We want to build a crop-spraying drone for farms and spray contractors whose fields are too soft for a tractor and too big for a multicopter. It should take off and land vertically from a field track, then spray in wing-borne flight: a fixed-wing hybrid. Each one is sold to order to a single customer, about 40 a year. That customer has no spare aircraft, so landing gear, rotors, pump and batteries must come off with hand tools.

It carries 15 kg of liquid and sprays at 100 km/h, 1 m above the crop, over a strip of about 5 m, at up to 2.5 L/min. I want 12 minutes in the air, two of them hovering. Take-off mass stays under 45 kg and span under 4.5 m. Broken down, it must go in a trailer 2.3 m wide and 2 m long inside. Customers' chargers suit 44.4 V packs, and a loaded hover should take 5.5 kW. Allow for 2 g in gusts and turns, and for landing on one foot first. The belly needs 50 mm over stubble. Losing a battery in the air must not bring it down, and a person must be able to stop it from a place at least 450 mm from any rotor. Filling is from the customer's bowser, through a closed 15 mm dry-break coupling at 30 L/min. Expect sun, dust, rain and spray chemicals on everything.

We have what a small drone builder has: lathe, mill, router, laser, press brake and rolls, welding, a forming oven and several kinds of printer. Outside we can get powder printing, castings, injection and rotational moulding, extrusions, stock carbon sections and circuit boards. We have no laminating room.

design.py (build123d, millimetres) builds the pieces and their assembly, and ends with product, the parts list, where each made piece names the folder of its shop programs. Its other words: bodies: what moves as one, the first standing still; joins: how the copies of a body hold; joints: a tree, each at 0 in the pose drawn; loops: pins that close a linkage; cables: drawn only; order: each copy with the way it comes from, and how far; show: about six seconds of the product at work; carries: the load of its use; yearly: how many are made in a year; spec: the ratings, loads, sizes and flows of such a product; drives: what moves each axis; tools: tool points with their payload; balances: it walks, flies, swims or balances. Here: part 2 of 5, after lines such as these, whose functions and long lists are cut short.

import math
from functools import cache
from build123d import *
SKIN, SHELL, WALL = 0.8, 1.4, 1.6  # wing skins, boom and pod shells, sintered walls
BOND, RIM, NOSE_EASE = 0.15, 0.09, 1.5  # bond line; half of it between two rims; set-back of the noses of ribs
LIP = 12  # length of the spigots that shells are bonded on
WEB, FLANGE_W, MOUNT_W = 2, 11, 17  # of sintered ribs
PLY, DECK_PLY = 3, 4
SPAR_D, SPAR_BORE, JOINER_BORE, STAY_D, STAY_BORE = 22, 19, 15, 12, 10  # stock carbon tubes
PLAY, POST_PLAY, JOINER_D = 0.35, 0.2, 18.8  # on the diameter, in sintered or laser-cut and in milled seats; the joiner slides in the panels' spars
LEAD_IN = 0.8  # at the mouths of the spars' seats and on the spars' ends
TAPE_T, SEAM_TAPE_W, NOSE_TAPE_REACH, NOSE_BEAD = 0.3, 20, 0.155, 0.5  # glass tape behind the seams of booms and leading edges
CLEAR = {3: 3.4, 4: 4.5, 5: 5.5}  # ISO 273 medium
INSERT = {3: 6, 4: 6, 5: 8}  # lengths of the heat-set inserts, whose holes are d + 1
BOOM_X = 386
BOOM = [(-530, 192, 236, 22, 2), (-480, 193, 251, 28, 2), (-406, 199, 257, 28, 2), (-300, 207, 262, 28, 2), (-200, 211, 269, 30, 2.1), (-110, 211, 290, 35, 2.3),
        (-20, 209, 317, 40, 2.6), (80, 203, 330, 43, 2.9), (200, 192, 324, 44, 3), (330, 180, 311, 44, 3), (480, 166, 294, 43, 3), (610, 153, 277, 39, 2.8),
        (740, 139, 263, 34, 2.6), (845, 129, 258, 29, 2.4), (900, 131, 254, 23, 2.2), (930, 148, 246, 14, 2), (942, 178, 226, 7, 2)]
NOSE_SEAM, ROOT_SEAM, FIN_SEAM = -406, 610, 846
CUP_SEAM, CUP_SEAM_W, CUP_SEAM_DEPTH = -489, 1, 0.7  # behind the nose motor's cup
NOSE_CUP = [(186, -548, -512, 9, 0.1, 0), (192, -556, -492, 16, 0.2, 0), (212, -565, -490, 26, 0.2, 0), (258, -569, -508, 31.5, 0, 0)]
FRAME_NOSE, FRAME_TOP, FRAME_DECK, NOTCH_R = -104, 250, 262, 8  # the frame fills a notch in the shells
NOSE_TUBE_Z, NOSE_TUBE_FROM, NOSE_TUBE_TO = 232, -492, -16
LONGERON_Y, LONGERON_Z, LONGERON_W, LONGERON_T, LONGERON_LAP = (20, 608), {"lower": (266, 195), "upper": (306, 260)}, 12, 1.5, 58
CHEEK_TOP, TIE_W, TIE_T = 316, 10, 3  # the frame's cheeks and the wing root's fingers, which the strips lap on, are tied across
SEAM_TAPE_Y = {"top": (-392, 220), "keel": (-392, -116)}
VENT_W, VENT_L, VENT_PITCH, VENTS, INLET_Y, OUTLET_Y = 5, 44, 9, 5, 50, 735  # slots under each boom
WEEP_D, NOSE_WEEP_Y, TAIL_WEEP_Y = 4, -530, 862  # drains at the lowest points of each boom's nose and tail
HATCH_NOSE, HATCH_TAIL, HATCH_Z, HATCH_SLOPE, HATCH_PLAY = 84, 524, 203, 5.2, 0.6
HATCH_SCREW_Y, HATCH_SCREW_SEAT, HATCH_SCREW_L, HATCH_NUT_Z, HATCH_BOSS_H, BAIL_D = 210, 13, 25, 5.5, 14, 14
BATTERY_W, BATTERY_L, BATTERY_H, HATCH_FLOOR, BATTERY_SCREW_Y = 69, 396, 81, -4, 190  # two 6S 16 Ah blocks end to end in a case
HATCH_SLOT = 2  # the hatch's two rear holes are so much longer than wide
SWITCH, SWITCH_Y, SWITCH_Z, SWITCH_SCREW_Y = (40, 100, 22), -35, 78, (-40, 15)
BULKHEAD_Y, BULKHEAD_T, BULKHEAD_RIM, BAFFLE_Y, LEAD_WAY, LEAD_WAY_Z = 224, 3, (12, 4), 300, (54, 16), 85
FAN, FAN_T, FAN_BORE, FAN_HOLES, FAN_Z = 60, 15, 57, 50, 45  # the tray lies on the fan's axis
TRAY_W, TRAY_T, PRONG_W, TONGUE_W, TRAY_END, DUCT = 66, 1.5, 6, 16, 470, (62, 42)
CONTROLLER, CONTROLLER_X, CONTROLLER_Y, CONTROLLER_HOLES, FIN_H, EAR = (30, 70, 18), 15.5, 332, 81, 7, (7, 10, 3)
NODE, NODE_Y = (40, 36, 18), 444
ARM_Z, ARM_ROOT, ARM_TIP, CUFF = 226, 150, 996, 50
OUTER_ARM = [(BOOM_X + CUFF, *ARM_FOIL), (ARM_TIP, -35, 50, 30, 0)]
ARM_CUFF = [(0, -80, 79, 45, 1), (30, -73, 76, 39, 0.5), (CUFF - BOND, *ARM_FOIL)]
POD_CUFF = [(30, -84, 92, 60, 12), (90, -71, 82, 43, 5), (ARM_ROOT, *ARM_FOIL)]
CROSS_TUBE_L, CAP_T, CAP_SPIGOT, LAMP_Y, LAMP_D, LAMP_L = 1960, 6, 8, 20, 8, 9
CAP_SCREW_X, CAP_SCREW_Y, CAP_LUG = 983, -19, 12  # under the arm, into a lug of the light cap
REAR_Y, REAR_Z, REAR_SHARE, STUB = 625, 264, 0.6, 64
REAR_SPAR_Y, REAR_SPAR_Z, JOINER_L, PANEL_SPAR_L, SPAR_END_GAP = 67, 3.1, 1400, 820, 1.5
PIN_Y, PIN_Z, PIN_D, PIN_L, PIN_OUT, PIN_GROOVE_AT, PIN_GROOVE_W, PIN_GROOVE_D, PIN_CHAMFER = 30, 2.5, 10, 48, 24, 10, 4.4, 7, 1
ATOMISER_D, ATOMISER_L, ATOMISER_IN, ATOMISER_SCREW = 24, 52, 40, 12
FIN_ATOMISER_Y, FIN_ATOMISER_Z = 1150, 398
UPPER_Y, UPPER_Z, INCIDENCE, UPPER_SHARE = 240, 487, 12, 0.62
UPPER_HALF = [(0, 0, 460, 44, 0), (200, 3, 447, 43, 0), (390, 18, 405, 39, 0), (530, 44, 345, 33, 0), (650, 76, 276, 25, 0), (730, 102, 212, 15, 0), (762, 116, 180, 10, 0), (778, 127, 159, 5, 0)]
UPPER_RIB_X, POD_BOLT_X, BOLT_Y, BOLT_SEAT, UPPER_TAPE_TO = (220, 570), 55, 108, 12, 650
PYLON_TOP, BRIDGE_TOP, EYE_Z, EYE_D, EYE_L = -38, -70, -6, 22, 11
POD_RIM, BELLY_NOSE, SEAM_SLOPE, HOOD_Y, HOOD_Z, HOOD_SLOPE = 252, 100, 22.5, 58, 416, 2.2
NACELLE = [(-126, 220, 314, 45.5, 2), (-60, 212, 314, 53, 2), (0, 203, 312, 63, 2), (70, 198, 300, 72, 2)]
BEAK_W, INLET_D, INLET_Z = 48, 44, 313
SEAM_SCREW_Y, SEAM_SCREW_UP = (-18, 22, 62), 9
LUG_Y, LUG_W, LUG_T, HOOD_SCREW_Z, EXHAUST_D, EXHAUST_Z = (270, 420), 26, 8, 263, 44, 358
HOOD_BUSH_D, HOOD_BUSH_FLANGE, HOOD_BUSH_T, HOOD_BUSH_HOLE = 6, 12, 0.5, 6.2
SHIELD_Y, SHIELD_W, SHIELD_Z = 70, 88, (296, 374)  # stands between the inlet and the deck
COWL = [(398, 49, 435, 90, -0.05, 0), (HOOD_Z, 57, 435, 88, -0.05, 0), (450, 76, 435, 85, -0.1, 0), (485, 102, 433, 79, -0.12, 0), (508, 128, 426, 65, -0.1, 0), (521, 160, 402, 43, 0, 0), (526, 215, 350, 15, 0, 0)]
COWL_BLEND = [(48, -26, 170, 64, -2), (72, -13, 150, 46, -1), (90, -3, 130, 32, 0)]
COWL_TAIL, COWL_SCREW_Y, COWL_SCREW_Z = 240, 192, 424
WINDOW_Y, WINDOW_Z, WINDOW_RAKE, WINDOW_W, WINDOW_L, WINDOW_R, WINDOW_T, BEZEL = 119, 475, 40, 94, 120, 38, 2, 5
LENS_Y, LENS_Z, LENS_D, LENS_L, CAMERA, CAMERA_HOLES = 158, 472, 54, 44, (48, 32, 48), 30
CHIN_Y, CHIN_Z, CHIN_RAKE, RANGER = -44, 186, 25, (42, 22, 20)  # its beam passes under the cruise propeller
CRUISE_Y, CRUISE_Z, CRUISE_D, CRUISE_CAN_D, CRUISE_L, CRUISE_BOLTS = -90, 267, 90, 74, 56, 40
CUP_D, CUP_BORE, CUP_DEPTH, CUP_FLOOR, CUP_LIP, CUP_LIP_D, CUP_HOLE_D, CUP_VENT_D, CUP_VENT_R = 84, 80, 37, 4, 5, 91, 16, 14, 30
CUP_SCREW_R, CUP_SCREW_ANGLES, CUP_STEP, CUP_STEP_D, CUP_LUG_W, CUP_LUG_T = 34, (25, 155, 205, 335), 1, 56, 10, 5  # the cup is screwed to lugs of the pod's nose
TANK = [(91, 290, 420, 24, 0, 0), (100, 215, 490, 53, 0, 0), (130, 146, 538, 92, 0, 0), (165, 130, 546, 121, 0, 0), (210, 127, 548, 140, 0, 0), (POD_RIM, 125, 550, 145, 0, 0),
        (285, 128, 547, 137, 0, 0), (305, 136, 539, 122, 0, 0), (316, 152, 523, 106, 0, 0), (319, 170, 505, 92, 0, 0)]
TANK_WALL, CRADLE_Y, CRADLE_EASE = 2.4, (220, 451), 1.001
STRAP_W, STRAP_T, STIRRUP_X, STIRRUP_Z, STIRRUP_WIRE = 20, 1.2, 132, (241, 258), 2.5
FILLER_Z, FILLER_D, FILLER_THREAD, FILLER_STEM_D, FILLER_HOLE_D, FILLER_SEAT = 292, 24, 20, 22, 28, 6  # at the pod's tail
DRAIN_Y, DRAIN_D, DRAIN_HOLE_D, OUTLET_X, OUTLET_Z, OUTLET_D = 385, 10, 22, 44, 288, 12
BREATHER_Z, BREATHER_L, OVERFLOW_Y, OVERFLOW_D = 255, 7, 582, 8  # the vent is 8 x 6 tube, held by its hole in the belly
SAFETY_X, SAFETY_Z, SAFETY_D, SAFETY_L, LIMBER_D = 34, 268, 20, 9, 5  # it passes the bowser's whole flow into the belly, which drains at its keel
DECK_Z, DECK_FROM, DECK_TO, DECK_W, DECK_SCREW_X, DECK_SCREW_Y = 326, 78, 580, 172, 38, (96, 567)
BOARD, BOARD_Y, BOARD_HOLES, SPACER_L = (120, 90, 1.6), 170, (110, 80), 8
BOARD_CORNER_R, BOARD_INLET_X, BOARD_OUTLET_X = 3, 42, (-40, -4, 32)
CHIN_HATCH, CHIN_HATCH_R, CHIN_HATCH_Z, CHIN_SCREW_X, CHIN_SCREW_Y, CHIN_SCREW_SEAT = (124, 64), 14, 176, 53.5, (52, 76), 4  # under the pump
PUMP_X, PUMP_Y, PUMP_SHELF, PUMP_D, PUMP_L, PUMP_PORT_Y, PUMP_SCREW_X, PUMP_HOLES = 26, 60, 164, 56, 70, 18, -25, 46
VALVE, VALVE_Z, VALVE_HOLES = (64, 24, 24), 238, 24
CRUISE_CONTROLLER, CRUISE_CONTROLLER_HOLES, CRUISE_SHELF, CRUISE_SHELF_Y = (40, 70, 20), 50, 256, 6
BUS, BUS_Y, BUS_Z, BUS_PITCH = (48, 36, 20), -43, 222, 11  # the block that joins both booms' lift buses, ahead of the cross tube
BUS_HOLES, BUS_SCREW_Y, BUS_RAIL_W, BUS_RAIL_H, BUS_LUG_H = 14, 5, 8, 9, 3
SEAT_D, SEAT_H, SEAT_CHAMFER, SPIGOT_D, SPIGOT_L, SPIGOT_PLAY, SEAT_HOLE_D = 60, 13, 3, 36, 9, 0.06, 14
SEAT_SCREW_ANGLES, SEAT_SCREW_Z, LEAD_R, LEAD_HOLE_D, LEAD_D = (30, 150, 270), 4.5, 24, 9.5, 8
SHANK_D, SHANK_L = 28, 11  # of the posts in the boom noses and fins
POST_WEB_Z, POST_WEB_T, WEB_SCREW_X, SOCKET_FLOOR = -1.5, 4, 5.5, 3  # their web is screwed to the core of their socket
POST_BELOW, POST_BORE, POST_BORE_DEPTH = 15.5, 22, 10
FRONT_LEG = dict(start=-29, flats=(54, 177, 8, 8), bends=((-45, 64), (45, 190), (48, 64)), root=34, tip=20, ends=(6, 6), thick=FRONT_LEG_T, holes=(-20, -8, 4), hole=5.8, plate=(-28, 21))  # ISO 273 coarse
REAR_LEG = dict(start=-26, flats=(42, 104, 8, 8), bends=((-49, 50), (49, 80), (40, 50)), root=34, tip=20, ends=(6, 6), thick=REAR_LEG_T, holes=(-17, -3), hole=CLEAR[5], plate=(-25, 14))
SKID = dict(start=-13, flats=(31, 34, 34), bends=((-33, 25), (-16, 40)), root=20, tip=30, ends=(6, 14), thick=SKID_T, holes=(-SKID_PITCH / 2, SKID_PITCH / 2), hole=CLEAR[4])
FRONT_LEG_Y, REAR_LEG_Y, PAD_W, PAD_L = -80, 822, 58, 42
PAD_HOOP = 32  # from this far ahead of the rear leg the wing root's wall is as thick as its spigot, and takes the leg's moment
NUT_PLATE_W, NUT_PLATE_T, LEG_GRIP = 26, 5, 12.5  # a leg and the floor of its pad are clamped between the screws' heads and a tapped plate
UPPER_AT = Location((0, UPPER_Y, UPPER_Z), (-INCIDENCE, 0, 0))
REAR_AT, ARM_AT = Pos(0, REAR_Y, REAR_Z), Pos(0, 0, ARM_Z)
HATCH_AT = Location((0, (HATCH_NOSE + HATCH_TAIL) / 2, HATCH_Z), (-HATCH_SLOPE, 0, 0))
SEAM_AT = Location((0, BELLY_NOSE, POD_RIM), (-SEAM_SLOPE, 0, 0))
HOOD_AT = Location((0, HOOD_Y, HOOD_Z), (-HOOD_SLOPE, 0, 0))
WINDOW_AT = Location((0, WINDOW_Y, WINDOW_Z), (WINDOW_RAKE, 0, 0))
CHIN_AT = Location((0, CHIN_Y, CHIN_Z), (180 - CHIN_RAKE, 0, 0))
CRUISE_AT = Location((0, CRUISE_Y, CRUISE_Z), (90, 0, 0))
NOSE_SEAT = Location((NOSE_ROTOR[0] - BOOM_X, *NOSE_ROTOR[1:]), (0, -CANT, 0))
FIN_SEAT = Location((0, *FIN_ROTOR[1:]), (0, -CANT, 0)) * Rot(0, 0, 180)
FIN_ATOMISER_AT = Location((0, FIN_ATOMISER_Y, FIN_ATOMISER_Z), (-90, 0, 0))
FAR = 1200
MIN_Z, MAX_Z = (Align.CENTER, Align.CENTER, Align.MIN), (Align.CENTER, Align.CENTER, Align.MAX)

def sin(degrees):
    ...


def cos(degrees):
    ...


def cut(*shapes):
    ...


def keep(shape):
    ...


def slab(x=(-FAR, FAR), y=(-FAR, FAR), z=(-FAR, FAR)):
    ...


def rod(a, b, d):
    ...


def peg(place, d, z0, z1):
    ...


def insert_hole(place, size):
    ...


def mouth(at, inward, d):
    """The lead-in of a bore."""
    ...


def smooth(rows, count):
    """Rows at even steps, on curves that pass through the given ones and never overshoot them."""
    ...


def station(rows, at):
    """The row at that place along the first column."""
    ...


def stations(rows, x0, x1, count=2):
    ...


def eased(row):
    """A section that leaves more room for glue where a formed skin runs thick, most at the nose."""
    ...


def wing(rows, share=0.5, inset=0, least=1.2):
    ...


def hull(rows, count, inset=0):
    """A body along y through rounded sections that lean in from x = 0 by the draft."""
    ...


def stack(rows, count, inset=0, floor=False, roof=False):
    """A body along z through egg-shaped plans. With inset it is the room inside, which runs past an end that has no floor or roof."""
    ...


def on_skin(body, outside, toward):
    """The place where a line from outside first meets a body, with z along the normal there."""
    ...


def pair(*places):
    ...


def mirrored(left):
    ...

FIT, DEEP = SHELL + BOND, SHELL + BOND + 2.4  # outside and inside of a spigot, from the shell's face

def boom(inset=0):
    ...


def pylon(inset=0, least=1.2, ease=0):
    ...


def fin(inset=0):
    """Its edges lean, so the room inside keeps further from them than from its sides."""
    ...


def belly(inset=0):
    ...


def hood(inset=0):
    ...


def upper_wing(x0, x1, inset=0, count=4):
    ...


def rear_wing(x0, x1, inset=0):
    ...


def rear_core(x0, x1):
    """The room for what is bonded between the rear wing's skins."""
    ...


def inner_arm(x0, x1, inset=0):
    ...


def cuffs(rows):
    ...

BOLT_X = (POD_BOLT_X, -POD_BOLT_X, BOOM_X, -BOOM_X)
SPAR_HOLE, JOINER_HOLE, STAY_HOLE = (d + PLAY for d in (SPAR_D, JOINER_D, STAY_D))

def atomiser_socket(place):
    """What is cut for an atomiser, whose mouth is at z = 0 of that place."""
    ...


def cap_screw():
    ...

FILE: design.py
def make_light_cap():
    x, screw_at = CAP_SCREW_X - ARM_TIP, Pos(-ARM_TIP, 0, 0) * cap_screw()
    with BuildPart() as cap:
        _, nose, tail, thick, _ = OUTER_ARM[-1]
        add(wing([(BOND, nose, tail, thick, 0), (CAP_T * 0.6, nose + 1, tail - 2, thick - 2, 0), (CAP_T, nose + 4, tail - 7, thick - 8, 0)]))
        add(wing([(x, nose, tail, thick, 0) for x in (-CAP_SPIGOT, BOND + 1)], 0.5, SKIN + BOND) & slab(y=(nose + 4, tail - 14)))
        add(wing([(end, nose, tail, thick, 0) for end in (x - CAP_LUG / 2, 0)], 0.5, SKIN + BOND) & slab(y=(CAP_SCREW_Y - CAP_LUG / 2, CAP_SCREW_Y + CAP_LUG / 2)))
        cut(rod((-CAP_SPIGOT, LAMP_Y, 0), (LAMP_L - CAP_SPIGOT, LAMP_Y, 0), LAMP_D + PLAY), rod((-CAP_SPIGOT, -2, 0), (2, -2, 0), 20))
        hole = peg(screw_at, 4, -INSERT[3] - 3, 0)
        cut(hole, hole.mirror(Plane.XY))
    return cap.part


# ---------------------------------------------------------------- booms
def hatch_z(y):
    return HATCH_Z - (y - (HATCH_NOSE + HATCH_TAIL) / 2) * math.tan(math.radians(HATCH_SLOPE))


def pylon_z(y):
    return UPPER_Z + PYLON_TOP / cos(INCIDENCE) - (y - UPPER_Y) * math.tan(math.radians(INCIDENCE))


NOTCH = [(FRAME_NOSE, 140), (FRAME_NOSE, FRAME_TOP), (HATCH_NOSE, FRAME_TOP), (HATCH_NOSE, hatch_z(HATCH_NOSE)), (HATCH_TAIL, hatch_z(HATCH_TAIL)), (HATCH_TAIL, 140)]
NOTCH_ROUNDED = (1, 2, 4)
HATCH_SCREWS = [HATCH_AT * Pos(0, way * HATCH_SCREW_Y, 0) * Rot(180, 0, 0) for way in (-1, 1)]


def notch(corners, rounded, inset=0):
    """A prism across the boom."""
    face = Face(Wire.make_polygon([(-80, y, z) for y, z in corners]))
    if rounded:
        face = face.fillet_2d(NOTCH_R, [v for v in face.vertices() if any(math.dist((v.Y, v.Z), corners[k]) < 0.01 for k in rounded)])
    return Solid.extrude(Face(face.outer_wire().offset_2d(-inset, Kind.INTERSECTION)) if inset else face, (160, 0, 0))


def strip_drop(strip):
    """How far the sole of a leg lies under its pad."""
    return -min(p.Z for p in (place.position for place in strip_places(strip))) + strip["thick"]


def strip_places(strip):
    """The start and end of each flat on the strip's upper face, with x along it."""
    place, out = Pos(strip["start"], 0, 0), []
    for flat, bend in zip(strip["flats"], (*strip["bends"], None)):
        out += [place, place := place * Pos(flat, 0, 0)]
        if bend:
            angle, r = bend
            centre = r if angle > 0 else -r - strip["thick"]
            place = place * Pos(0, 0, centre) * Rot(0, -angle, 0) * Pos(0, 0, -centre)
    return out


FRONT_PAD_Z, REAR_PAD_Z = strip_drop(FRONT_LEG), strip_drop(REAR_LEG)


def leg_screws(strip, y, z):
    return [Location((x, y, z - strip["thick"]), (180, 0, 0)) for x in strip["holes"]]


def leg_socket(strip, y, z):
    """What is cut in a pad: the screws' holes, and the slot that the nut plate slides into from inboard."""
    floor, half = z + LEG_GRIP - strip["thick"], (NUT_PLATE_W + PLAY) / 2
    return [slab((-PAD_W, strip["plate"][1]), (y - half, y + half), (floor, floor + NUT_PLATE_T + PLAY)),
            *(peg(place, CLEAR[5], -LEG_GRIP - NUT_PLATE_T - 2.5, 0) for place in leg_screws(strip, y, z))]


def nut_plate(strip, hole=5):
    start, end = strip["plate"]
    with BuildPart() as plate:
        with BuildSketch():
            with Locations(((start + end) / 2, 0)):
                RectangleRounded(end - start, NUT_PLATE_W, 3)
            if hole:
                with Locations([(x, 0) for x in strip["holes"]]):
                    Circle(hole / 2, mode=Mode.SUBTRACT)
        extrude(amount=NUT_PLATE_T)
    return plate.part


def make_front_nut_plate():
    return nut_plate(FRONT_LEG)


def make_rear_nut_plate():
    return nut_plate(REAR_LEG)


def longeron_z(which, y):
    (y0, y1), (z0, z1) = LONGERON_Y, LONGERON_Z[which]
    return z0 + (z1 - z0) * (y - y0) / (y1 - y0)


@cache
def longeron(which, grow=0):
    """A flat strip sprung against the inside of the left shell; with grow, the groove that it lies in."""
    wires, (y0, y1) = [], LONGERON_Y
    for k in range(15):
        y = y0 - grow + (y1 - y0 + 2 * grow) * k / 14
        middle = Plane(on_skin(boom(FIT), (100, y, longeron_z(which, y)), (-1, 0, 0)))
        out = Vector(middle.z_dir.X, 0, middle.z_dir.Z).normalized()
        up = Vector(-out.Z, 0, out.X) * (LONGERON_W / 2)
        a, b = (on_skin(boom(FIT), middle.origin + up * way + out * 20, -out).position for way in (-1, 1))
        wide, outside, inside = (b - a).normalized() * grow, out * 2 * grow, out * -(LONGERON_T + BOND * bool(grow))
        wires.append(Wire.make_polygon([a - wide + outside, b + wide + outside, b + wide + inside, a - wide + inside]))
    return Solid.make_loft(wires)


def longeron_grooves():
    return [side for which in LONGERON_Z for side in (longeron(which, 1.5), longeron(which, 1.5).mirror(Plane.YZ))]


def make_longeron(which, right=False):
    with BuildPart() as strip:
        add(longeron(which).mirror(Plane.YZ) if right else longeron(which))
    return strip.part


def make_seam_tape(which):
    """Bonded in one shell with half of its width standing out, for the other to lap."""
    (y0, y1), way, wires = SEAM_TAPE_Y[which], 1 if which == "top" else -1, []
    count = round((y1 - y0) / 25)
    for k in range(count + 1):
        y = y0 + (y1 - y0) * k / count
        half = [on_skin(boom(FIT + RIM), (x, y, ARM_Z + way * 200), (0, 0, -way)).position for x in (0.01, SEAM_TAPE_W / 4, SEAM_TAPE_W / 2)]
        outer = [(-p.X, y, p.Z) for p in half[:0:-1]] + [(0, y, half[0].Z)] + [(p.X, y, p.Z) for p in half[1:]]
        wires.append(Wire.make_polygon(outer + [(x, y, z - way * TAPE_T) for x, y, z in outer[::-1]]))
    with BuildPart() as tape:
        add(Solid.make_loft(wires))
    return tape.part


@cache
def make_left_boom_shell():
    with BuildPart() as shell:
        add(boom())
        add(pylon() & UPPER_AT * slab(z=(-FAR, PYLON_TOP)))
        keep(slab((RIM, 80), (NOSE_SEAM + BOND, ROOT_SEAM - BOND)))
        cut(boom(SHELL))
        cut(pylon(SHELL, 0.3))
        cut(notch(NOTCH, NOTCH_ROUNDED))
    return shell.part


def make_right_boom_shell():
    return mirrored(make_left_boom_shell())


WEB_SCREWS = [Pos(way * WEB_SCREW_X, 0, POST_WEB_Z) for way in (1, -1)]


def post_boss(seat):
    return peg(seat, SHANK_D + 5, -SHANK_L - BOND - SOCKET_FLOOR, -2)


def post_socket(seat):
    """What is cut for a stub post, its inserts and the motor's lead."""
    with BuildPart() as core:
        with Locations((0, 0, POST_WEB_Z)):
            Cylinder((POST_BORE - PLAY) / 2, SHANK_L, align=MAX_Z)
        chamfer(core.edges().sort_by(Axis.Z)[-1], LEAD_IN)
    return [peg(seat, SHANK_D + PLAY, -SHANK_L - BOND, 1) - seat * core.part, seat * mouth((0, 0, -BOND), (0, 0, -1), SHANK_D + PLAY), peg(seat * Pos(0, LEAD_R, 0), LEAD_HOLE_D + 1, -9, 0.5),
            *(insert_hole(seat * place, 4) for place in WEB_SCREWS)]


def weep_hole(y, keel):
    return peg(Pos(0, y, keel), WEEP_D, -1, 4)


@cache
def make_left_boom_nose():
    with BuildPart() as nose:
        add(stack(NOSE_CUP, 9))
        cut(NOSE_SEAT * slab(z=(-BOND, FAR)))
        add(boom() & slab(y=(-FAR, NOSE_SEAM)))
        cut(NOSE_SEAT * slab(y=(-FAR, SEAT_D / 2 - 6), z=(-BOND, FAR)), peg(NOSE_SEAT, SEAT_D + 1, -BOND, 40))
        add(boom(FIT) & slab(y=(NOSE_SEAM - 1, NOSE_SEAM + LIP)))
        cut((boom(DEEP) & slab(y=(-526, NOSE_SEAM + 2 * LIP))) - peg(NOSE_SEAT, SEAT_D + 5, -4, 40))
        cut(stack(NOSE_CUP, 9, 2.5, floor=True) & NOSE_SEAT * slab(z=(-FAR, -4)))
        for x, y, z in ((7, NOSE_TUBE_FROM + 12, 209), (12, NOSE_SEAM - 5, 216)):
            add((boom(FIT) & slab(y=(y, y + 3))) - rod((x, y - 1, z), (x, y + 7, z), LEAD_D + 3))
            cut(mouth((0, y + 3, NOSE_TUBE_Z), (0, -1, 0), SPAR_HOLE))
        cut(rod((0, NOSE_TUBE_FROM, NOSE_TUBE_Z), (0, 0, NOSE_TUBE_Z), SPAR_HOLE))
        cut(slab(y=(CUP_SEAM, CUP_SEAM + CUP_SEAM_W)) - boom(CUP_SEAM_DEPTH))
        add(post_boss(NOSE_SEAT))
        cut(*post_socket(NOSE_SEAT), weep_hole(NOSE_WEEP_Y, NOSE_CUP[0][0]))
    return nose.part


def make_right_boom_nose():
    return mirrored(make_left_boom_nose())


def in_bay(x=(-FAR, FAR), y=(-FAR, FAR), z=(-FAR, FAR)):
    return HATCH_AT * slab(x, y, z)


def hatch_boss(way):
    """Takes a hatch screw's nut, which is slid in from the bay and can be renewed: the boss, and what is cut from it."""
    span = lambda near, far: sorted((way * (HATCH_SCREW_Y + near), way * (HATCH_SCREW_Y + far)))
    return in_bay((-9, 9), span(-8, 15), (0, HATCH_BOSS_H)), [in_bay((-4 - BOND, 4 + BOND), span(-9, 4.8), (HATCH_NUT_Z, HATCH_NUT_Z + 5)), peg(HATCH_SCREWS[way > 0], CLEAR[5], -HATCH_BOSS_H - 1, 1)]


def duct(y):
    """The opening that the loaded tray passes, with the grooves that it slides in."""
    return [in_bay((-w / 2, w / 2), y, (FAN_Z - h / 2, FAN_Z + h / 2)) for w, h in (DUCT, (TRAY_W + 2 * PLAY, TRAY_T + PLAY))]


def vents(y):
    """Through the boom's keel: the fan draws air past the battery and blows it through the controllers' fins, and water drains."""
    keel = station(BOOM, y)[1]
    with BuildPart() as slots:
        with BuildSketch(Plane.XY.offset(keel - 6)):
            with Locations((0, y)), GridLocations(VENT_PITCH, 1, VENTS, 1):
                SlotOverall(VENT_L, VENT_W, rotation=90)
        extrude(amount=22)
    return slots.part


@cache
def make_left_boom_frame():
    """Carries the cross tube, the nose tube, the front leg, the longerons' front ends and the hatch's front screw."""
    span, (boss, nut_slot) = (FRAME_NOSE - 10, HATCH_NOSE - BOND), hatch_boss(-1)
    cheeks = slab(y=(LONGERON_Y[0] - 4, span[1]), z=(FRAME_TOP, CHEEK_TOP))
    ties = [slab(y=(y, y + TIE_W), z=(CHEEK_TOP - TIE_T, FAR)) for y in (LONGERON_Y[0] - 4, span[1] - TIE_W)]
    with BuildPart() as frame:
        add(boom() & notch([*NOTCH[:3], (HATCH_NOSE, 140)], (1, 2), BOND))
        add(boom(FIT) & slab(y=span, z=(0, FRAME_DECK)))
        add(ARM_AT * wing(smooth([(-x, *rest) for x, *rest in ARM_CUFF[:0:-1]] + ARM_CUFF, 9)))
        add(inner_arm(-CUFF - LIP, -CUFF + 1, SKIN + BOND) & slab(y=(-50, 46)))
        add(Pos(-BOOM_X, 0, ARM_Z) * wing(map(eased, stations(OUTER_ARM, BOOM_X + CUFF - 1, BOOM_X + CUFF + LIP)), 0.5, SKIN + BOND) & slab(y=(-50, 46)))
        with BuildSketch(Plane.XY.offset(FRONT_PAD_Z)):
            with Locations((0, FRONT_LEG_Y)):
                RectangleRounded(PAD_W, PAD_L, 8)
        extrude(amount=26)
        cut(slab((-60, 60), (-FAR, FRONT_LEG_Y + PAD_L / 2), (0, FRONT_PAD_Z)))
        cut((boom(DEEP) & slab(y=(span[0] + 2, span[1] - 4))) - slab(y=(-FAR, FRONT_LEG_Y + PAD_L / 2 - 2), z=(0, FRONT_PAD_Z + 14)))
        cut(slab((-80, 80), (13.5, 40), (ARM_Z - 6.5, ARM_Z + 6.5)), slab((-80, 80), (-46, -20), (ARM_Z - 8, ARM_Z + 8)))
        add(rod((-45, 0, ARM_Z), (45, 0, ARM_Z), SPAR_D + 4.5))
        add(rod((0, NOSE_TUBE_TO - 30, NOSE_TUBE_Z), (0, -5, NOSE_TUBE_Z), SPAR_D + 5))
        add((boom(FIT) & cheeks) - boom(DEEP + 0.8).cut(*ties))
        cut(*longeron_grooves(), vents(INLET_Y), in_bay(y=(-(HATCH_TAIL - HATCH_NOSE) / 2 / cos(HATCH_SLOPE) - BOND, 0), z=(-40, 0)))
        add(boss)
        cut(rod((-80, 0, ARM_Z), (80, 0, ARM_Z), SPAR_HOLE), rod((0, -200, NOSE_TUBE_Z), (0, NOSE_TUBE_TO, NOSE_TUBE_Z), SPAR_HOLE))
        cut(*(mouth((way * (CUFF + LIP), 0, ARM_Z), (-way, 0, 0), SPAR_HOLE) for way in (1, -1)), mouth((0, NOSE_TUBE_TO - 30, NOSE_TUBE_Z), (0, 1, 0), SPAR_HOLE))
        cut(*nut_slot, *leg_socket(FRONT_LEG, FRONT_LEG_Y, FRONT_PAD_Z))
    return frame.part


def make_right_boom_frame():
    return mirrored(make_left_boom_frame())


BATTERY_SCREWS = [HATCH_AT * Pos(0, way * BATTERY_SCREW_Y, HATCH_FLOOR) * Rot(180, 0, 0) for way in (-1, 1)]
HATCH_NEST = Rot(HATCH_SLOPE + 40, 0, 0)  # it is longer than the powder bed, and lies in it from corner to corner


def hatch_hole(place, d, z0, z1):
    """Round at the hatch's nose, a slot along the boom at its tail."""
    with BuildPart() as hole:
        with BuildSketch(Plane.XY.offset(z0)):
            if place.position.Y > HATCH_AT.position.Y:
                SlotCenterToCenter(HATCH_SLOT, d, rotation=90)
            else:
                Circle(d / 2)
        extrude(amount=z1 - z0)
    return place * hole.part


def make_battery_hatch():
    """Each battery stays on a hatch of its own, and comes out on it by two hand screws.."""
    foot = HATCH_NOSE - (hatch_z(HATCH_NOSE) - 140) * math.tan(math.radians(HATCH_SLOPE))
    with BuildPart() as hatch:
        add(boom() & notch([(foot, 140), *NOTCH[3:]], (2,), HATCH_PLAY))
        solid = [in_bay((-10.5, 10.5), sorted((way * (HATCH_SCREW_Y - 10.5), way * FAR)), (-40, 1)) for way in (-1, 1)]
        solid += [in_bay(y=(y - 7, y + 7), z=(-40, HATCH_FLOOR)) for y in (-BATTERY_SCREW_Y, BATTERY_SCREW_Y)]
        cut((boom(WALL) & slab(y=(HATCH_NOSE + 2.5, HATCH_TAIL - 2.5), z=(0, 240))).cut(*solid))
        for place in HATCH_SCREWS:
            add(peg(place, 12, 0, 2))
            cut(hatch_hole(place, CLEAR[5], -1, HATCH_SCREW_SEAT), peg(place, BAIL_D + 2, HATCH_SCREW_SEAT, 30))
        for place in BATTERY_SCREWS:
            cut(hatch_hole(place, CLEAR[4], -1, 6), hatch_hole(place, 8.5, 6, 20))
    with BuildPart() as nested:
        add(HATCH_NEST * hatch.part)
    return nested.part


FAN_AT = HATCH_AT * Location((0, BULKHEAD_Y, FAN_Z), (90, 0, 0))
FAN_SCREWS = [(i * FAN_HOLES / 2, j * FAN_HOLES / 2) for i in (-1, 1) for j in (-1, 1)]


def make_battery_stop():
    """Bulkhead behind the battery. It takes the hatch's rear screw and the fan, which shuts the tray in."""
    (deep, thick), (boss, nut_slot) = BULKHEAD_RIM, hatch_boss(1)
    with BuildPart() as stop:
        add(boom(FIT) & in_bay(y=(BULKHEAD_Y, BULKHEAD_Y + deep)))
        cut(boom(FIT + thick) & in_bay(y=(BULKHEAD_Y + BULKHEAD_T, BULKHEAD_Y + 2 * deep)))
        with BuildSketch(Plane(FAN_AT)):
            with Locations((0, LEAD_WAY_Z - FAN_Z)):
                RectangleRounded(*LEAD_WAY, 4)  # packed with foam round the leads
        extrude(amount=-deep, mode=Mode.SUBTRACT)
        add([boss, *(peg(FAN_AT * Pos(x, y, 0), 8, -INSERT[3] - 1.5, 0) for x, y in FAN_SCREWS)])
        cut(*duct((BULKHEAD_Y - 1, BULKHEAD_Y + deep + 1)), peg(FAN_AT, FAN_BORE, -10, 0), *longeron_grooves())
        cut(*nut_slot, *(insert_hole(FAN_AT * Pos(x, y, 0), 3) for x, y in FAN_SCREWS))
    return stop.part


SWITCH_AT = HATCH_AT * Pos(0, SWITCH_Y, SWITCH_Z)
SWITCH_SCREWS = [SWITCH_AT * Pos(0, y, SWITCH[2]) * Rot(180, 0, 0) for y in SWITCH_SCREW_Y]

def make_switch_hanger():
    """Bonded in the boom's roof, across its seam, and relieved under the pylon's root.."""
    front, rear = (SWITCH_Y + y for y in SWITCH_SCREW_Y)
    with BuildPart() as hanger:
        add(boom(FIT) & in_bay(y=(front - 8, rear + 8), z=(SWITCH_Z + SWITCH[2], FAR)))
        cut(*(in_bay(sorted((way * 3, way * 50)), (front + 8, rear - 8)) for way in (1, -1)))
        cut(slab((-19, 19), (SWITCH_SCREWS[1].position.Y - 14, FAR)) - boom(FIT + 0.7))
        cut(*(peg(place, 4, -15, 1) for place in SWITCH_SCREWS))
    return hanger.part


def make_pylon_plug():
    bolt = UPPER_AT * Pos(0, BOLT_Y, PYLON_TOP - 3)
    with BuildPart() as plug:
        add(pylon(FIT + 0.03, 4, NOSE_EASE) & UPPER_AT * slab(y=(0, BOLT_Y + 36), z=(PYLON_TOP - 22, PYLON_TOP)))
        cut(peg(bolt, 12.4, 0, 5), insert_hole(bolt, 5), peg(bolt, 4.5, -25, 0), peg(bolt * Pos(0, 20, 0), 11, -25, 5))
    return plug.part


PIN_SCREW = REAR_AT * Location((STUB - PIN_OUT + PIN_GROOVE_AT, PIN_Y, PIN_Z - PIN_GROOVE_D / 2 - 8), (180, 0, 0))


@cache
def make_left_wing_root():
    """The boom where the rear wing crosses it, with the longerons' laps, the tray's guides and the rear leg's pad."""
    span, lap = slab(y=(ROOT_SEAM, FIN_SEAM)), LONGERON_Y[1] - LONGERON_LAP
    fingers = [notch([(y, longeron_z(which, y) + dz) for y, dz in ((lap, -10), (ROOT_SEAM + 4, -10), (ROOT_SEAM + 4, 10), (lap, 10))], ()) for which in LONGERON_Z]
    spar_y, spar_z = REAR_Y + REAR_SPAR_Y, REAR_Z + REAR_SPAR_Z
    with BuildPart() as root:
        add(boom() & span)
        add(REAR_AT * rear_wing(-STUB, STUB - BOND))
        add(fin() & span)
        add([boom(FIT) & slab(y=(ROOT_SEAM - LIP, ROOT_SEAM + 1)).fuse(*fingers, slab(y=(lap, lap + TIE_W))), boom(FIT) & slab(y=(FIN_SEAM - 1, FIN_SEAM + LIP))])
        add(REAR_AT * (rear_core(-STUB - LIP, 1 - STUB) & slab(y=(8, 170))))
        with BuildSketch(Plane.XY.offset(REAR_PAD_Z)):
            with Locations((-2, REAR_LEG_Y)):
                RectangleRounded(PAD_W - 8, PAD_L, 8)
        extrude(amount=32, taper=6)
        cut(slab(z=(0, REAR_PAD_Z), y=(REAR_LEG_Y - PAD_L / 2, FIN_SEAM - 2)))
        pad = [slab(y=(REAR_LEG_Y - 17, REAR_LEG_Y + 17), z=(0, REAR_PAD_Z + 15)), slab(y=(REAR_LEG_Y, FIN_SEAM), z=(0, REAR_PAD_Z + 4))]
        baffle = in_bay(y=(BAFFLE_Y, BAFFLE_Y + WEB))
        rest = in_bay(y=(TRAY_END - 5, TRAY_END + 2), z=(FAN_Z - 3, FAN_Z + 3))
        cut((boom(DEEP + 0.8) & slab(y=(lap - 1, ROOT_SEAM + LIP))) - baffle)
        cut((boom(DEEP) & slab(y=(ROOT_SEAM + LIP, FIN_SEAM + 2 * LIP))).cut(*pad, rest))
        cut((boom(WALL) & slab(y=(ROOT_SEAM + LIP / 2, REAR_LEG_Y - PAD_HOOP))).cut(rest))
        cut(*duct((BAFFLE_Y - 1, BAFFLE_Y + WEB + 1)), in_bay((-16, 16), (BAFFLE_Y - 1, BAFFLE_Y + WEB + 1), (FAN_Z + DUCT[1] / 2 + 4, FAN_Z + DUCT[1] / 2 + 11)), *longeron_grooves())
        cut(in_bay((-TONGUE_W / 2 - PLAY, TONGUE_W / 2 + PLAY), (TRAY_END - 6, TRAY_END), (FAN_Z - (TRAY_T + PLAY) / 2, FAN_Z + (TRAY_T + PLAY) / 2)))
        hollow = REAR_AT * (rear_wing(4 - STUB, STUB - 2, WALL) - slab((STUB - PIN_OUT - 3, FAR), (PIN_Y - 8, PIN_Y + 8)))
        cut(hollow - (boom(0.3) & slab(y=(REAR_Y + 120, FAR))))
        cut(REAR_AT * (rear_wing(-STUB - 2 * LIP, 6 - STUB, 3.4) & slab(y=(13, 160))))
        add(rod((-STUB - LIP, spar_y, spar_z), (STUB - 1, spar_y, spar_z), SPAR_BORE + 4.5))
        add([REAR_AT * (rear_wing(x - 1.5, x + 1.5, 1) & slab(y=(40, 80))) for x in (-STUB + 9, 0)])
        cut(rod((-100, spar_y, spar_z), (100, spar_y, spar_z), JOINER_HOLE), REAR_AT * rod((30, 94, 2.6), (STUB + 1, 94, 2.6), 22))
        cut(REAR_AT * rod((STUB - PIN_OUT - 1, PIN_Y, PIN_Z), (STUB + 1, PIN_Y, PIN_Z), PIN_D + PLAY), peg(PIN_SCREW, 5, -8, 6))
        cut(*(mouth((x, spar_y, spar_z), (way, 0, 0), JOINER_HOLE) for x, way in ((-STUB - LIP, 1), (STUB - BOND, -1))))
        cut(vents(OUTLET_Y), *leg_socket(REAR_LEG, REAR_LEG_Y, REAR_PAD_Z))
    return root.part


def make_right_wing_root():
    return mirrored(make_left_wing_root())


STREAMER_LUG = slab((-5, 5), (FIN_ATOMISER_Y - 6, FIN_ATOMISER_Y - 3), (FIN_ATOMISER_Z - 24, FIN_ATOMISER_Z - 13))


@cache
def make_left_fin():
    span = slab(y=(FIN_SEAM + BOND, FAR))
    with BuildPart() as piece:
        add(boom() & span)
        add(fin() & span)
        add(peg(FIN_ATOMISER_AT, ATOMISER_D + 7, -70, 0))
        add(STREAMER_LUG)
        cut(FIN_SEAT * slab(y=(-SEAT_D / 2 - 3, 60), z=(-BOND, 60)))
        cut(boom(SHELL) & slab(y=(FIN_SEAM - 1, BOOM[-1][0] - 4)))
        cut(fin(WALL) & slab(y=(FIN_SEAM + 2, FAR), z=(236, FAR)) & FIN_SEAT * slab(z=(-FAR, -4)))
        cut(peg(FIN_ATOMISER_AT, 18, -76, -ATOMISER_IN + 1))
        add(post_boss(FIN_SEAT))
        cut(*post_socket(FIN_SEAT), *atomiser_socket(FIN_ATOMISER_AT), weep_hole(TAIL_WEEP_Y, station(BOOM, TAIL_WEEP_Y)[1]))
    return piece.part


def make_right_fin():
    return mirrored(make_left_fin())


def bent_strip(strip):
    """A leg or skid: flats and rolled bends, tapering along the second flat."""
    places, thick = strip_places(strip), strip["thick"]
    widths = [strip["root"]] * 3 + [strip["tip"]] * len(places)
    with BuildPart() as piece:
        for k, flat in enumerate(strip["flats"]):
            a, b = widths[2 * k] / 2, widths[2 * k + 1] / 2
            with BuildSketch(Plane(places[2 * k])) as blank:
                Polygon((0, -a), (flat, -b), (flat, b), (0, a), align=None)
                if k in (0, len(strip["flats"]) - 1):
                    fillet(blank.vertices().group_by(Axis.X)[-1 if k else 0], strip["ends"][-1 if k else 0])
            extrude(amount=-thick)
        for k, (angle, r) in enumerate(strip["bends"]):
            place, half = places[2 * k + 1], widths[2 * k + 1] / 2
            section = Face(Wire.make_polygon([(0, -half, 0), (0, half, 0), (0, half, -thick), (0, -half, -thick)]))
            add(place * Solid.revolve(section, abs(angle), Axis((0, 0, r if angle > 0 else -r - thick), (0, -math.copysign(1, angle), 0))))
        cut(*(rod((x, 0, -thick), (x, 0, 0), strip["hole"]) for x in strip["holes"]))
    return piece.part


def make_front_leg():
    return bent_strip(FRONT_LEG)


def make_rear_leg():
    return bent_strip(REAR_LEG)


def make_skid():
    return bent_strip(SKID)


CONTROLLER_SCREWS = [(0, way * CONTROLLER_HOLES / 2) for way in (-1, 1)]
TRAY_SCREWS = [(way * CONTROLLER_X + x, CONTROLLER_Y + y) for way in (1, -1) for x, y in CONTROLLER_SCREWS]


def make_tray():
    """Four controllers lie back to back on it, and the node on its tail. With the fan off it is drawn out by its prongs, through the battery's bay.."""
    front, rear = (CONTROLLER_Y + way * (CONTROLLER[1] / 2 + EAR[1] + 1) for way in (-1, 1))
    pad_from, pad_to = (NODE_Y + way * NODE[1] / 2 for way in (-1, 1))
    prong, side, tongue, pad = TRAY_W / 2 - PRONG_W, TRAY_W / 2, TONGUE_W / 2, NODE[0] / 2
    half = [(prong, front), (prong, BULKHEAD_Y + BOND), (side, BULKHEAD_Y + BOND), (side, rear), (tongue, rear), (tongue, pad_from), (pad, pad_from), (pad, pad_to), (tongue, pad_to), (tongue, TRAY_END - BOND)]
    with BuildPart() as plate:
        with BuildSketch() as outline:
            Polygon(*half, *((-x, y) for x, y in half[::-1]), align=None)
            fillet(outline.vertices(), 2)
            with Locations(TRAY_SCREWS):
                Circle(CLEAR[3] / 2, mode=Mode.SUBTRACT)
        extrude(amount=TRAY_T)
    return plate.part


# ---------------------------------------------------------------- pod
@cache
def seam_screws():
    heights = [POD_RIM + (BELLY_NOSE - y) * math.tan(math.radians(SEAM_SLOPE)) + SEAM_SCREW_UP for y in SEAM_SCREW_Y]
    return pair(*(on_skin(hood(), (300, y, z), (-1, 0, 0)) for y, z in zip(SEAM_SCREW_Y, heights)))


@cache
def hood_screws():
    """Two pairs in the lugs, and one in the rear frame."""
    return pair(*(on_skin(hood(), (300, y, HOOD_SCREW_Z), (-1, 0, 0)) for y in (*LUG_Y, DECK_SCREW_Y[1])))


@cache
def cowl(inset=0):
    return stack(COWL, 20, inset, roof=True)


@cache
def cowl_screws():
    return [on_skin(cowl(), (0.01, -100, COWL_SCREW_Z), (0, 1, 0)), *pair(on_skin(cowl(), (300, COWL_SCREW_Y, COWL_SCREW_Z), (-1, 0, 0)))]


@cache
def filler_mouth():
    """How far along its axis the filler meets the hood."""
    axis = Plane(filler_place())
    return round((on_skin(hood(), axis.origin + axis.z_dir * 300, -axis.z_dir).position - axis.origin).length)


def make_belly():
    with BuildPart() as shell:
        add(belly() & slab(y=(BELLY_NOSE + BOND, FAR), z=(0, POD_RIM - RIM)))
        cut(belly(SHELL))
        cut(rod((0, DRAIN_Y, 70), (0, DRAIN_Y, 90), DRAIN_HOLE_D), rod((0, OVERFLOW_Y, 100), (0, OVERFLOW_Y, 140), OVERFLOW_D))
    return shell.part


def make_hood():
    with BuildPart() as shell:
        add(hood() & slab(z=(POD_RIM + RIM, FAR)) & HOOD_AT * slab(z=(-FAR, 0)))
        cut(hood(SHELL))
        cut(SEAM_AT * slab(z=(-FAR, BOND)))
        cut(rod((0, -120, INLET_Z), (0, 20, INLET_Z), INLET_D), peg(filler_place(), FILLER_HOLE_D, 30, 120))
        cut(rod((0, DECK_TO, EXHAUST_Z), (0, FAR, EXHAUST_Z), EXHAUST_D))
        cut(*(peg(place, CLEAR[3], -4, 4) for place in seam_screws()), *(peg(place, HOOD_BUSH_HOLE, -4, 4) for place in hood_screws()))
    return shell.part


def lug_holes(place):
    """For an insert, with the spot face that the hood's bush bears on."""
    return [peg(place, 5, -FIT - LUG_T, 1), peg(place, HOOD_BUSH_D + 1, -FIT - 0.1, 1)]


@cache
def hood_lug(k):
    """Bonded inside the belly's rim."""
    place, span = hood_screws()[2 * k], slab((0, FAR), (LUG_Y[k] - LUG_W / 2, LUG_Y[k] + LUG_W / 2), (POD_RIM - 20, HOOD_SCREW_Z + 8))
    with BuildPart() as lug:
        add([belly(FIT) & span, hood(FIT) & span])
        keep(place * slab(z=(-FIT - LUG_T, 10)))
        cut(*lug_holes(place))
    return lug.part


def make_left_front_lug():
    return hood_lug(0)


def make_right_front_lug():
    return mirrored(hood_lug(0))


def make_left_rear_lug():
    return hood_lug(1)


def make_right_rear_lug():
    return mirrored(hood_lug(1))


DECK_SCREWS = [Pos(way * DECK_SCREW_X, y, DECK_Z) for y in DECK_SCREW_Y for way in (1, -1)]
PUMP_SCREWS = [Pos(PUMP_SCREW_X, PUMP_Y + way * PUMP_HOLES / 2, PUMP_SHELF) for way in (1, -1)]
CHIN_SCREWS = [Location((way * CHIN_SCREW_X, y, CHIN_HATCH_Z), (180, 0, 0)) for y in CHIN_SCREW_Y for way in (1, -1)]
CRUISE_SHELF_AT, VALVE_AT = Pos(0, CRUISE_SHELF_Y, CRUISE_SHELF), Pos(0, PUMP_Y + PUMP_PORT_Y, VALVE_Z)
SHELF_SCREWS = [CRUISE_SHELF_AT * Pos(0, way * CRUISE_CONTROLLER_HOLES / 2, 0) for way in (1, -1)]
VALVE_SCREWS = [VALVE_AT * Location((way * VALVE_HOLES / 2, 0, VALVE[2]), (180, 0, 0)) for way in (1, -1)]
BUS_AT = Pos(0, BUS_Y, BUS_Z)
BUS_SCREWS = [BUS_AT * Pos(way * BUS_HOLES / 2, BUS_SCREW_Y, 0) for way in (1, -1)]


def chin_opening(play=0):
    with BuildPart() as prism:
        with BuildSketch(Plane.XY.offset(CHIN_HATCH_Z - play)):
            with Locations((0, PUMP_Y)):
                RectangleRounded(*(size - 2 * play for size in CHIN_HATCH), CHIN_HATCH_R - play)
        extrude(amount=-80)
    return prism.part


def make_chin_hatch():
    """The pump comes down on it, and leaves the valve in reach. It drains at its lowest point.."""
    with BuildPart() as hatch:
        add(belly() & chin_opening(HATCH_PLAY))
        solid = [*(peg(place, 12, -1, 60) for place in CHIN_SCREWS), *(peg(place, 10, -50, 0) for place in PUMP_SCREWS)]
        solid += [slab((x - 1, x + 1), (PUMP_Y - PUMP_HOLES / 2, PUMP_Y + PUMP_HOLES / 2), (0, PUMP_SHELF)) for x in (PUMP_SCREW_X, PUMP_X - 15)]
        cut((belly(WALL) & slab((-70, 70), (PUMP_Y - 40, PUMP_Y + 40), (0, CHIN_HATCH_Z + 5))).cut(*solid))
        add([peg(place, 10, 0, 2) for place in CHIN_SCREWS])
        for place in CHIN_SCREWS:
            cut(peg(place, CLEAR[4], -1, CHIN_SCREW_SEAT), peg(place, 8.4, CHIN_SCREW_SEAT, 60))
        cut(*(insert_hole(place, 4) for place in PUMP_SCREWS), peg(Pos(0, PUMP_Y + CHIN_HATCH[1] / 2 - 6, 0), 5, 100, 140))
    return hatch.part


def bus_seat():
    """Two rails from the pod's floor to the cross tube's sleeve, and one across them. Their lugs locate the bus block, and water runs off between them.."""
    w, l = (size + PLAY for size in BUS[:2])
    with BuildPart() as seat:
        with BuildSketch(Plane.XY.offset(-BUS_RAIL_H)):
            with GridLocations(BUS_HOLES, 1, 2, 1):
                Rectangle(BUS_RAIL_W, -2 * BUS_Y)
        extrude(amount=BUS_RAIL_H + BUS_LUG_H)
        Box(w + 2 * WEB, BUS_RAIL_W, 2 * BUS_LUG_H)
        Box(w, l, BUS_LUG_H, align=MIN_Z, mode=Mode.SUBTRACT)
        with BuildSketch(Plane.XY.offset(BUS_LUG_H - LEAD_IN)):
            Rectangle(w, l)
        with BuildSketch(Plane.XY.offset(BUS_LUG_H)):
            Rectangle(w + 2 * LEAD_IN, l + 2 * LEAD_IN)
        loft(mode=Mode.SUBTRACT)
    return BUS_AT * seat.part


CUP_SCREWS = [(CUP_SCREW_R * cos(a), CUP_SCREW_R * sin(a)) for a in CUP_SCREW_ANGLES]


def cup_lugs():
    """Behind the cruise mount's floor, between its vents."""
    with BuildPart() as lug:
        add(slab((CUP_SCREW_R - CUP_LUG_W / 2, CUP_D / 2 + 1), (-CUP_LUG_W / 2, CUP_LUG_W / 2), (-CUP_FLOOR - CUP_LUG_T, -CUP_FLOOR)))
        with Locations((CUP_SCREW_R, 0)):
            Hole(CLEAR[3] / 2)
    return [CRUISE_AT * Rot(0, 0, angle) * lug.part for angle in CUP_SCREW_ANGLES]


def make_pod_nose():
    """Carries the cruise motor, the cross tube, the bus block, the spray gear and the chin sensor."""
    below, front = SEAM_AT * slab(z=(-FAR, 0)), slab(y=(CRUISE_Y - CUP_DEPTH + CUP_LIP, BELLY_NOSE))
    chin, mount = CHIN_AT * slab((-23, 23), (-13, 13), (-RANGER[2] - 1.8, 1)), peg(CRUISE_AT, CUP_D + 3.4, -CUP_FLOOR - 2, 60)
    hollow = ARM_AT * wing(smooth(POD_CUFF, 6), 0.5, WALL) & slab((0, ARM_ROOT - 2))
    with BuildPart() as nose:
        add([belly() & front, hood() & below])
        add(hull(NACELLE, 8) & below & front)
        add([cuffs(POD_CUFF), cuffs(POD_CUFF).mirror(Plane.YZ)])
        add(inner_arm(-ARM_ROOT - LIP, ARM_ROOT + LIP, SKIN + BOND) & slab(y=(-50, 46)))
        add(CHIN_AT * slab((-25, 25), (-15, 15), (-RANGER[2], 0)))
        add([belly(FIT) & slab(y=(BELLY_NOSE - 1, BELLY_NOSE + LIP)), hood(FIT) & SEAM_AT * slab(z=(-1, 16)) & slab(y=(-FAR, BELLY_NOSE + LIP))])
        cut(belly(DEEP).cut(chin, mount))
        cut(hood(DEEP).cut(mount))
        cut((belly(WALL) & slab(y=(-FAR, BELLY_NOSE - LIP / 2))).cut(chin, mount))
        cut((hull(NACELLE, 8, 2) & SEAM_AT * slab(z=(-FAR, -3))).cut(chin, mount, slab(y=(-FAR, CRUISE_Y - 20))))
        cut(hollow, hollow.mirror(Plane.YZ))
        for way in (1, -1):
            cut(slab((way * 110 - 70, way * 110 + 70), (13.5, 40), (ARM_Z - 6.5, ARM_Z + 6.5)), slab((way * 150 - 20, way * 150 + 20), (-46, -17), (ARM_Z - 8, ARM_Z + 8)))
        add(rod((1 - ARM_ROOT, 0, ARM_Z), (ARM_ROOT - 1, 0, ARM_Z), SPAR_D + 4.5))
        add([belly(0.8) & slab(sorted((way * (CHIN_SCREW_X - 6), way * 100)), (y - 6, y + 6), (CHIN_HATCH_Z, CHIN_HATCH_Z + 8.5)) for y in CHIN_SCREW_Y for way in (1, -1)])
        cut(chin_opening())
        add([CRUISE_SHELF_AT * slab((-16, 16), (-30, 30), (-2, 0)), slab((-12, 12), (-2, 2), (ARM_Z, CRUISE_SHELF - 1)), slab((-1, 1), (-12, 12), (ARM_Z, CRUISE_SHELF - 1))])
        add(bus_seat() & belly(0.8))
        add([VALVE_AT * slab((-20, 20), (-12, 19), (VALVE[2], VALVE[2] + 2)), *(peg(place, 8, -8, 0) for place in SHELF_SCREWS + VALVE_SCREWS)])
        add(slab(y=(DECK_SCREW_Y[0] - 1, DECK_SCREW_Y[0] + 2), z=(POD_RIM - 8, VALVE_Z + VALVE[2] + 2)) & belly(2).fuse(slab((-100, 100))))
        add([hood(6) & slab((-SHIELD_W / 2, SHIELD_W / 2), (SHIELD_Y, SHIELD_Y + WALL), SHIELD_Z),
             *(slab((x - 1, x + 1), (SHIELD_Y + 1, DECK_SCREW_Y[0]), (DECK_Z - 14, DECK_Z - 1)) for x in (-20, 20))])
        add(slab((-DECK_SCREW_X, DECK_SCREW_X), (DECK_SCREW_Y[0] - 3, DECK_SCREW_Y[0] + 3), (DECK_Z - 10, DECK_Z)))
        for way, place in zip((1, -1), DECK_SCREWS):
            add([peg(place, 13, -15, 0), rod((way * DECK_SCREW_X, DECK_SCREW_Y[0], DECK_Z - 8), (way * 116, DECK_SCREW_Y[0] - 2, POD_RIM + 7), 11) & hood(2)])
        add([peg(place, 8, -FIT - 8, -FIT - 0.4) for place in seam_screws()])
        cut(*(peg(place, 4, -FIT - 9, 1) for place in seam_screws()))
        cut(*(insert_hole(place, 4) for place in DECK_SCREWS[:2] + CHIN_SCREWS), *(insert_hole(place, 3) for place in SHELF_SCREWS + VALVE_SCREWS + BUS_SCREWS))
        cut(*(mouth((way * (ARM_ROOT + LIP), 0, ARM_Z), (-way, 0, 0), SPAR_HOLE) for way in (1, -1)))
        cut(rod((-200, 0, ARM_Z), (200, 0, ARM_Z), SPAR_HOLE), peg(CRUISE_AT, CUP_D + PLAY, -CUP_FLOOR, 60), peg(CRUISE_AT, CUP_D - 8, -12, 0))
        add(cup_lugs())
        cut(rod((0, -100, INLET_Z), (0, 20, INLET_Z), INLET_D) - below)
        cut(CHIN_AT * slab(*((-(size + PLAY) / 2, (size + PLAY) / 2) for size in RANGER[:2]), (-RANGER[2], 20)), peg(CHIN_AT, 9, -30, 0))
    return nose.part


def section_arcs(body, y, z_top, count=16):
    """Points of the body's section at y, from its keel up its left side."""
    centre = Vector(0.01, y, z_top)
    turns = [90 * k / count for k in range(count + 1)]
    ways = [Vector(sin(t), 0, -cos(t)) for t in turns]
    return [(round(p.X, 3) if k else 0, p.Z) for k, p in enumerate(on_skin(body, centre + way * 400, -way).position for way in ways)]


def cradle(y):
    """Bonded in the belly."""
    top = POD_RIM - 1
    faces = [[section_arcs(body, y + dy, top) for dy in (0, DECK_PLY)] for body in (belly(FIT), tank_body())]
    outer, inner = ([pick(both, key=lambda p: math.hypot(p[0], p[1] - top)) for both in zip(*sides)] for sides, pick in zip(faces, (min, max)))
    inner = [(x * CRADLE_EASE, top + (z - top) * CRADLE_EASE) for x, z in inner]
    with BuildPart() as piece:
        with BuildSketch():
            with BuildLine():
                for side in (outer, inner):
                    for k in range(0, len(side) - 1, 2):
                        ThreePointArc(*side[k:k + 3])
                Line(outer[-1], inner[-1])
                mirror(about=Plane.YZ)
            make_face()
            with Locations((STIRRUP_X, STIRRUP_Z[0]), (-STIRRUP_X, STIRRUP_Z[0])):
                Circle((STIRRUP_WIRE + PLAY) / 2, mode=Mode.SUBTRACT)
            with Locations(outer[0]):
                Circle(LIMBER_D / 2, mode=Mode.SUBTRACT)
        extrude(amount=DECK_PLY, dir=(0, 0, 1))
    return piece.part


def make_front_cradle():
    return cradle(CRADLE_Y[0])


def make_rear_cradle():
    return cradle(CRADLE_Y[1])


def make_rear_frame():
    y = DECK_SCREW_Y[1]
    with BuildPart() as frame:
        plate = slab(y=(y - MOUNT_W / 2, y + MOUNT_W / 2), z=(0, DECK_Z))
        add([belly(FIT) & plate, hood(FIT) & plate])
        for side in ((y - MOUNT_W, y - 1.5), (y + 1.5, y + MOUNT_W)):
            cut(*(body(FIT + 2.4) & slab(y=side, z=(0, DECK_Z - 3)) for body in (belly, hood)))
        add([*(peg(place, 10, -12, 0) for place in DECK_SCREWS[2:]), *(peg(place, 11, -FIT - LUG_T, -FIT - 0.4) for place in hood_screws()[4:])])
        cut(*(insert_hole(place, 4) for place in DECK_SCREWS[2:]), *(hole for place in hood_screws()[4:] for hole in lug_holes(place)))
        with BuildSketch(Plane.XZ.offset(-y)):
            with Locations((0, 228)):
                Ellipse(52, 70)
        extrude(amount=2, both=True, mode=Mode.SUBTRACT)
        cut(peg(filler_place(), FILLER_STEM_D + 8, 0, 50))
    return frame.part


@cache
def tank_body(inset=0):
    return stack(TANK, 30, inset, floor=True, roof=True)


@cache
def outlet_place():
    return on_skin(tank_body(), (OUTLET_X, 0, OUTLET_Z), (0, 1, 0))


@cache
def filler_place():
    return on_skin(tank_body(), (0.01, FAR, FILLER_Z), (0, -1, 0))


@cache
def breather_place():
    return on_skin(tank_body(), (0.01, FAR, BREATHER_Z), (0, -1, 0))


@cache
def safety_place():
    return on_skin(tank_body(), (SAFETY_X, FAR, SAFETY_Z), (0, -1, 0))


def make_tank():
    with BuildPart() as tank:
        add(tank_body())
        cut(tank_body(TANK_WALL))
        cut(rod((0, DRAIN_Y, 80), (0, DRAIN_Y, 100), DRAIN_D), peg(filler_place(), FILLER_D, -8, 4), peg(safety_place(), SAFETY_D, -8, 4))
        cut(*(peg(place, OUTLET_D, -6, 4) for place in (outlet_place(), breather_place())))
    return tank.part


BOARD_SCREWS = [(i * BOARD_HOLES[0] / 2, j * BOARD_HOLES[1] / 2) for i in (-1, 1) for j in (-1, 1)]


def make_deck():
    with BuildPart() as deck:
        with BuildSketch() as outline:
            half = [(50, DECK_FROM), (DECK_W / 2, 150), (DECK_W / 2, 480), (48, DECK_TO)]
            Polygon(*half, *((-x, y) for x, y in half[::-1]), align=None)
            fillet(outline.vertices(), 8)
            with Locations([(place.position.X, place.position.Y) for place in DECK_SCREWS]):
                Circle(CLEAR[4] / 2, mode=Mode.SUBTRACT)
            with Locations([(x, BOARD_Y + y) for x, y in BOARD_SCREWS]):
                Circle(CLEAR[3] / 2, mode=Mode.SUBTRACT)
            with Locations((0, BOARD_Y)):
                RectangleRounded(84, 60, 10, mode=Mode.SUBTRACT)
        extrude(amount=DECK_PLY)
    return deck.part


def make_power_board():
    with BuildPart() as board:
        with BuildSketch():
            RectangleRounded(*BOARD[:2], BOARD_CORNER_R)
            with Locations(BOARD_SCREWS):
                Circle(3.2 / 2, mode=Mode.SUBTRACT)
        extrude(amount=BOARD[2])
    return board.part


POD_BOLTS = [UPPER_AT * Pos(x, BOLT_Y, BRIDGE_TOP) for x in BOLT_X[:2]]


def make_bridge():
    """Bonded across the hood's mouth; the upper wing is bolted to it."""
    y = POD_BOLTS[0].position.Y
    with BuildPart() as bridge:
        add(slab(y=(y - 24, y + 24), z=(380, 420)))
        cut(slab((-82, 82), (y + 8, y + 31)), slab((-82, 82), (y - 31, y - 9)), slab((-45, 45), z=(370, 396)))
        keep(hood(FIT) & HOOD_AT * slab(z=(-FAR, -1)))
        for place in POD_BOLTS:
            cut(peg(place, 12.4, 0, 20), insert_hole(place, 5), peg(place, 4.5, -40, 0))
    return bridge.part


def under_wing(x, inset):
    """All that lies above the upper wing's lower skin."""
    return UPPER_AT * upper_wing(-x, x, -inset).fuse(slab((1 - x, x - 1), (8, 440), (2, 120)))


def make_saddle():
    with BuildPart() as saddle:
        add(hood() & HOOD_AT * slab(z=(BOND, FAR)) & slab(y=(COWL_TAIL + BOND, FAR), z=(0, 478)))
        cut(hood(2))
        add(slab(y=(POD_BOLTS[0].position.Y - 4, POD_BOLTS[0].position.Y + 10), z=(425, 470)) & hood(1))
        add([peg(place, 12, 0, 70) for place in POD_BOLTS])
        cut(under_wing(120, BOND))
        cut(*(peg(place, CLEAR[5], -1, 80) for place in POD_BOLTS))
    return saddle.part


CAMERA_AT = Location((0, LENS_Y + LENS_L + CAMERA[1] / 2, LENS_Z))
CAMERA_SCREWS = [CAMERA_AT * Location((way * CAMERA_HOLES / 2, 0, -CAMERA[2] / 2), (180, 0, 0)) for way in (1, -1)]


def make_head_frame():
    """Bonded in the hood's mouth; carries the camera and the cowl's screws."""
    seat, y = LENS_Z - CAMERA[2] / 2, CAMERA_AT.position.Y
    with BuildPart() as frame:
        add(hood(FIT) & HOOD_AT * slab(z=(-LIP, 0)) & slab(y=(0, y + 4)))
        cut(hood(DEEP) & HOOD_AT * slab(z=(-20, -3.5)))
        add([hood(FIT + 0.5) & HOOD_AT * slab((x, x + 3), (-20, y + 4 - HOOD_Y), (-15, -1)) for x in (-24, 21)])
        for place in cowl_screws():
            inner = place * Pos(0, 0, -WALL - 9)
            add([peg(place, 10, -WALL - 12, -WALL - 0.5), rod(inner.position, (inner.position.X, inner.position.Y, HOOD_Z - 7), 8)])
        add([slab((-24, 24), (y - 12, y + 12), (seat - 4, seat)), *(slab((x, x + 3), (y - 12, y + 12), (HOOD_Z - 7, seat)) for x in (-24, 21))])
        cut(slab((-21, 21), (y - 100, y + 40), (380, seat - 4)), *(peg(place, CLEAR[3], -1, 5) for place in CAMERA_SCREWS))
        cut(WINDOW_AT * slab(z=(-WALL - 0.3, FAR)), *(peg(place, 5, -WALL - 8, 0) for place in cowl_screws()))
    return frame.part


def window_outline(grow=0):
    """An oval of four arcs."""
    a, b, r = WINDOW_W / 2 + grow, WINDOW_L / 2 + grow, WINDOW_R + grow
    side = ((b - r) ** 2 + a * a - r * r) / (2 * (a - r))
    turn = math.atan2(b - r, side - a)
    x, y = r * math.cos(turn), b - r + r * math.sin(turn)
    return Face(Wire([Edge.make_three_point_arc(*arc) for arc in (((x, -y), (a, 0), (x, y)), ((x, y), (0, b), (-x, y)), ((-x, y), (-a, 0), (-x, -y)), ((-x, -y), (0, -b), (x, -y)))]))

def window_prism(grow, z0, z1):
    return WINDOW_AT * Solid.extrude(Pos(0, 0, z0) * window_outline(grow), (0, 0, z1 - z0))


def make_cowl():
    with BuildPart() as piece:
        add(cowl())
        blend = UPPER_AT * wing(smooth(COWL_BLEND, 5), UPPER_SHARE)
        add([blend, blend.mirror(Plane.YZ)])
        add(Solid.make_loft([WINDOW_AT * Pos(0, 0, z) * window_outline(grow).outer_wire() for z, grow in ((-26, BEZEL + 4), (0, BEZEL))]))
        cut(WINDOW_AT * slab(z=(0, 100)))
        cut(cowl(WALL) - window_prism(BEZEL - 1, -WINDOW_T - 2, 50) - WINDOW_AT * slab(z=(-WALL, 100)))
        cut(window_prism(BOND, -WINDOW_T, 1), window_prism(-2.5, -30, 0))
        cut(HOOD_AT * slab(z=(-FAR, BOND)), slab(y=(COWL_TAIL, FAR)) & UPPER_AT * slab(z=(-FAR, 0)))
        cut(UPPER_AT * upper_wing(-120, 120, -0.4))
        cut(UPPER_AT * slab(y=(136, FAR), z=(-5, UPPER_SHARE * UPPER_HALF[0][3] + 0.8)))
        cut(*(peg(place, CLEAR[4], -4, 4) for place in cowl_screws()))
    return piece.part


def make_window():
    with BuildPart() as window:
        with BuildSketch():
            add(window_outline())
        extrude(amount=WINDOW_T, dir=(0, 0, 1))
    return window.part
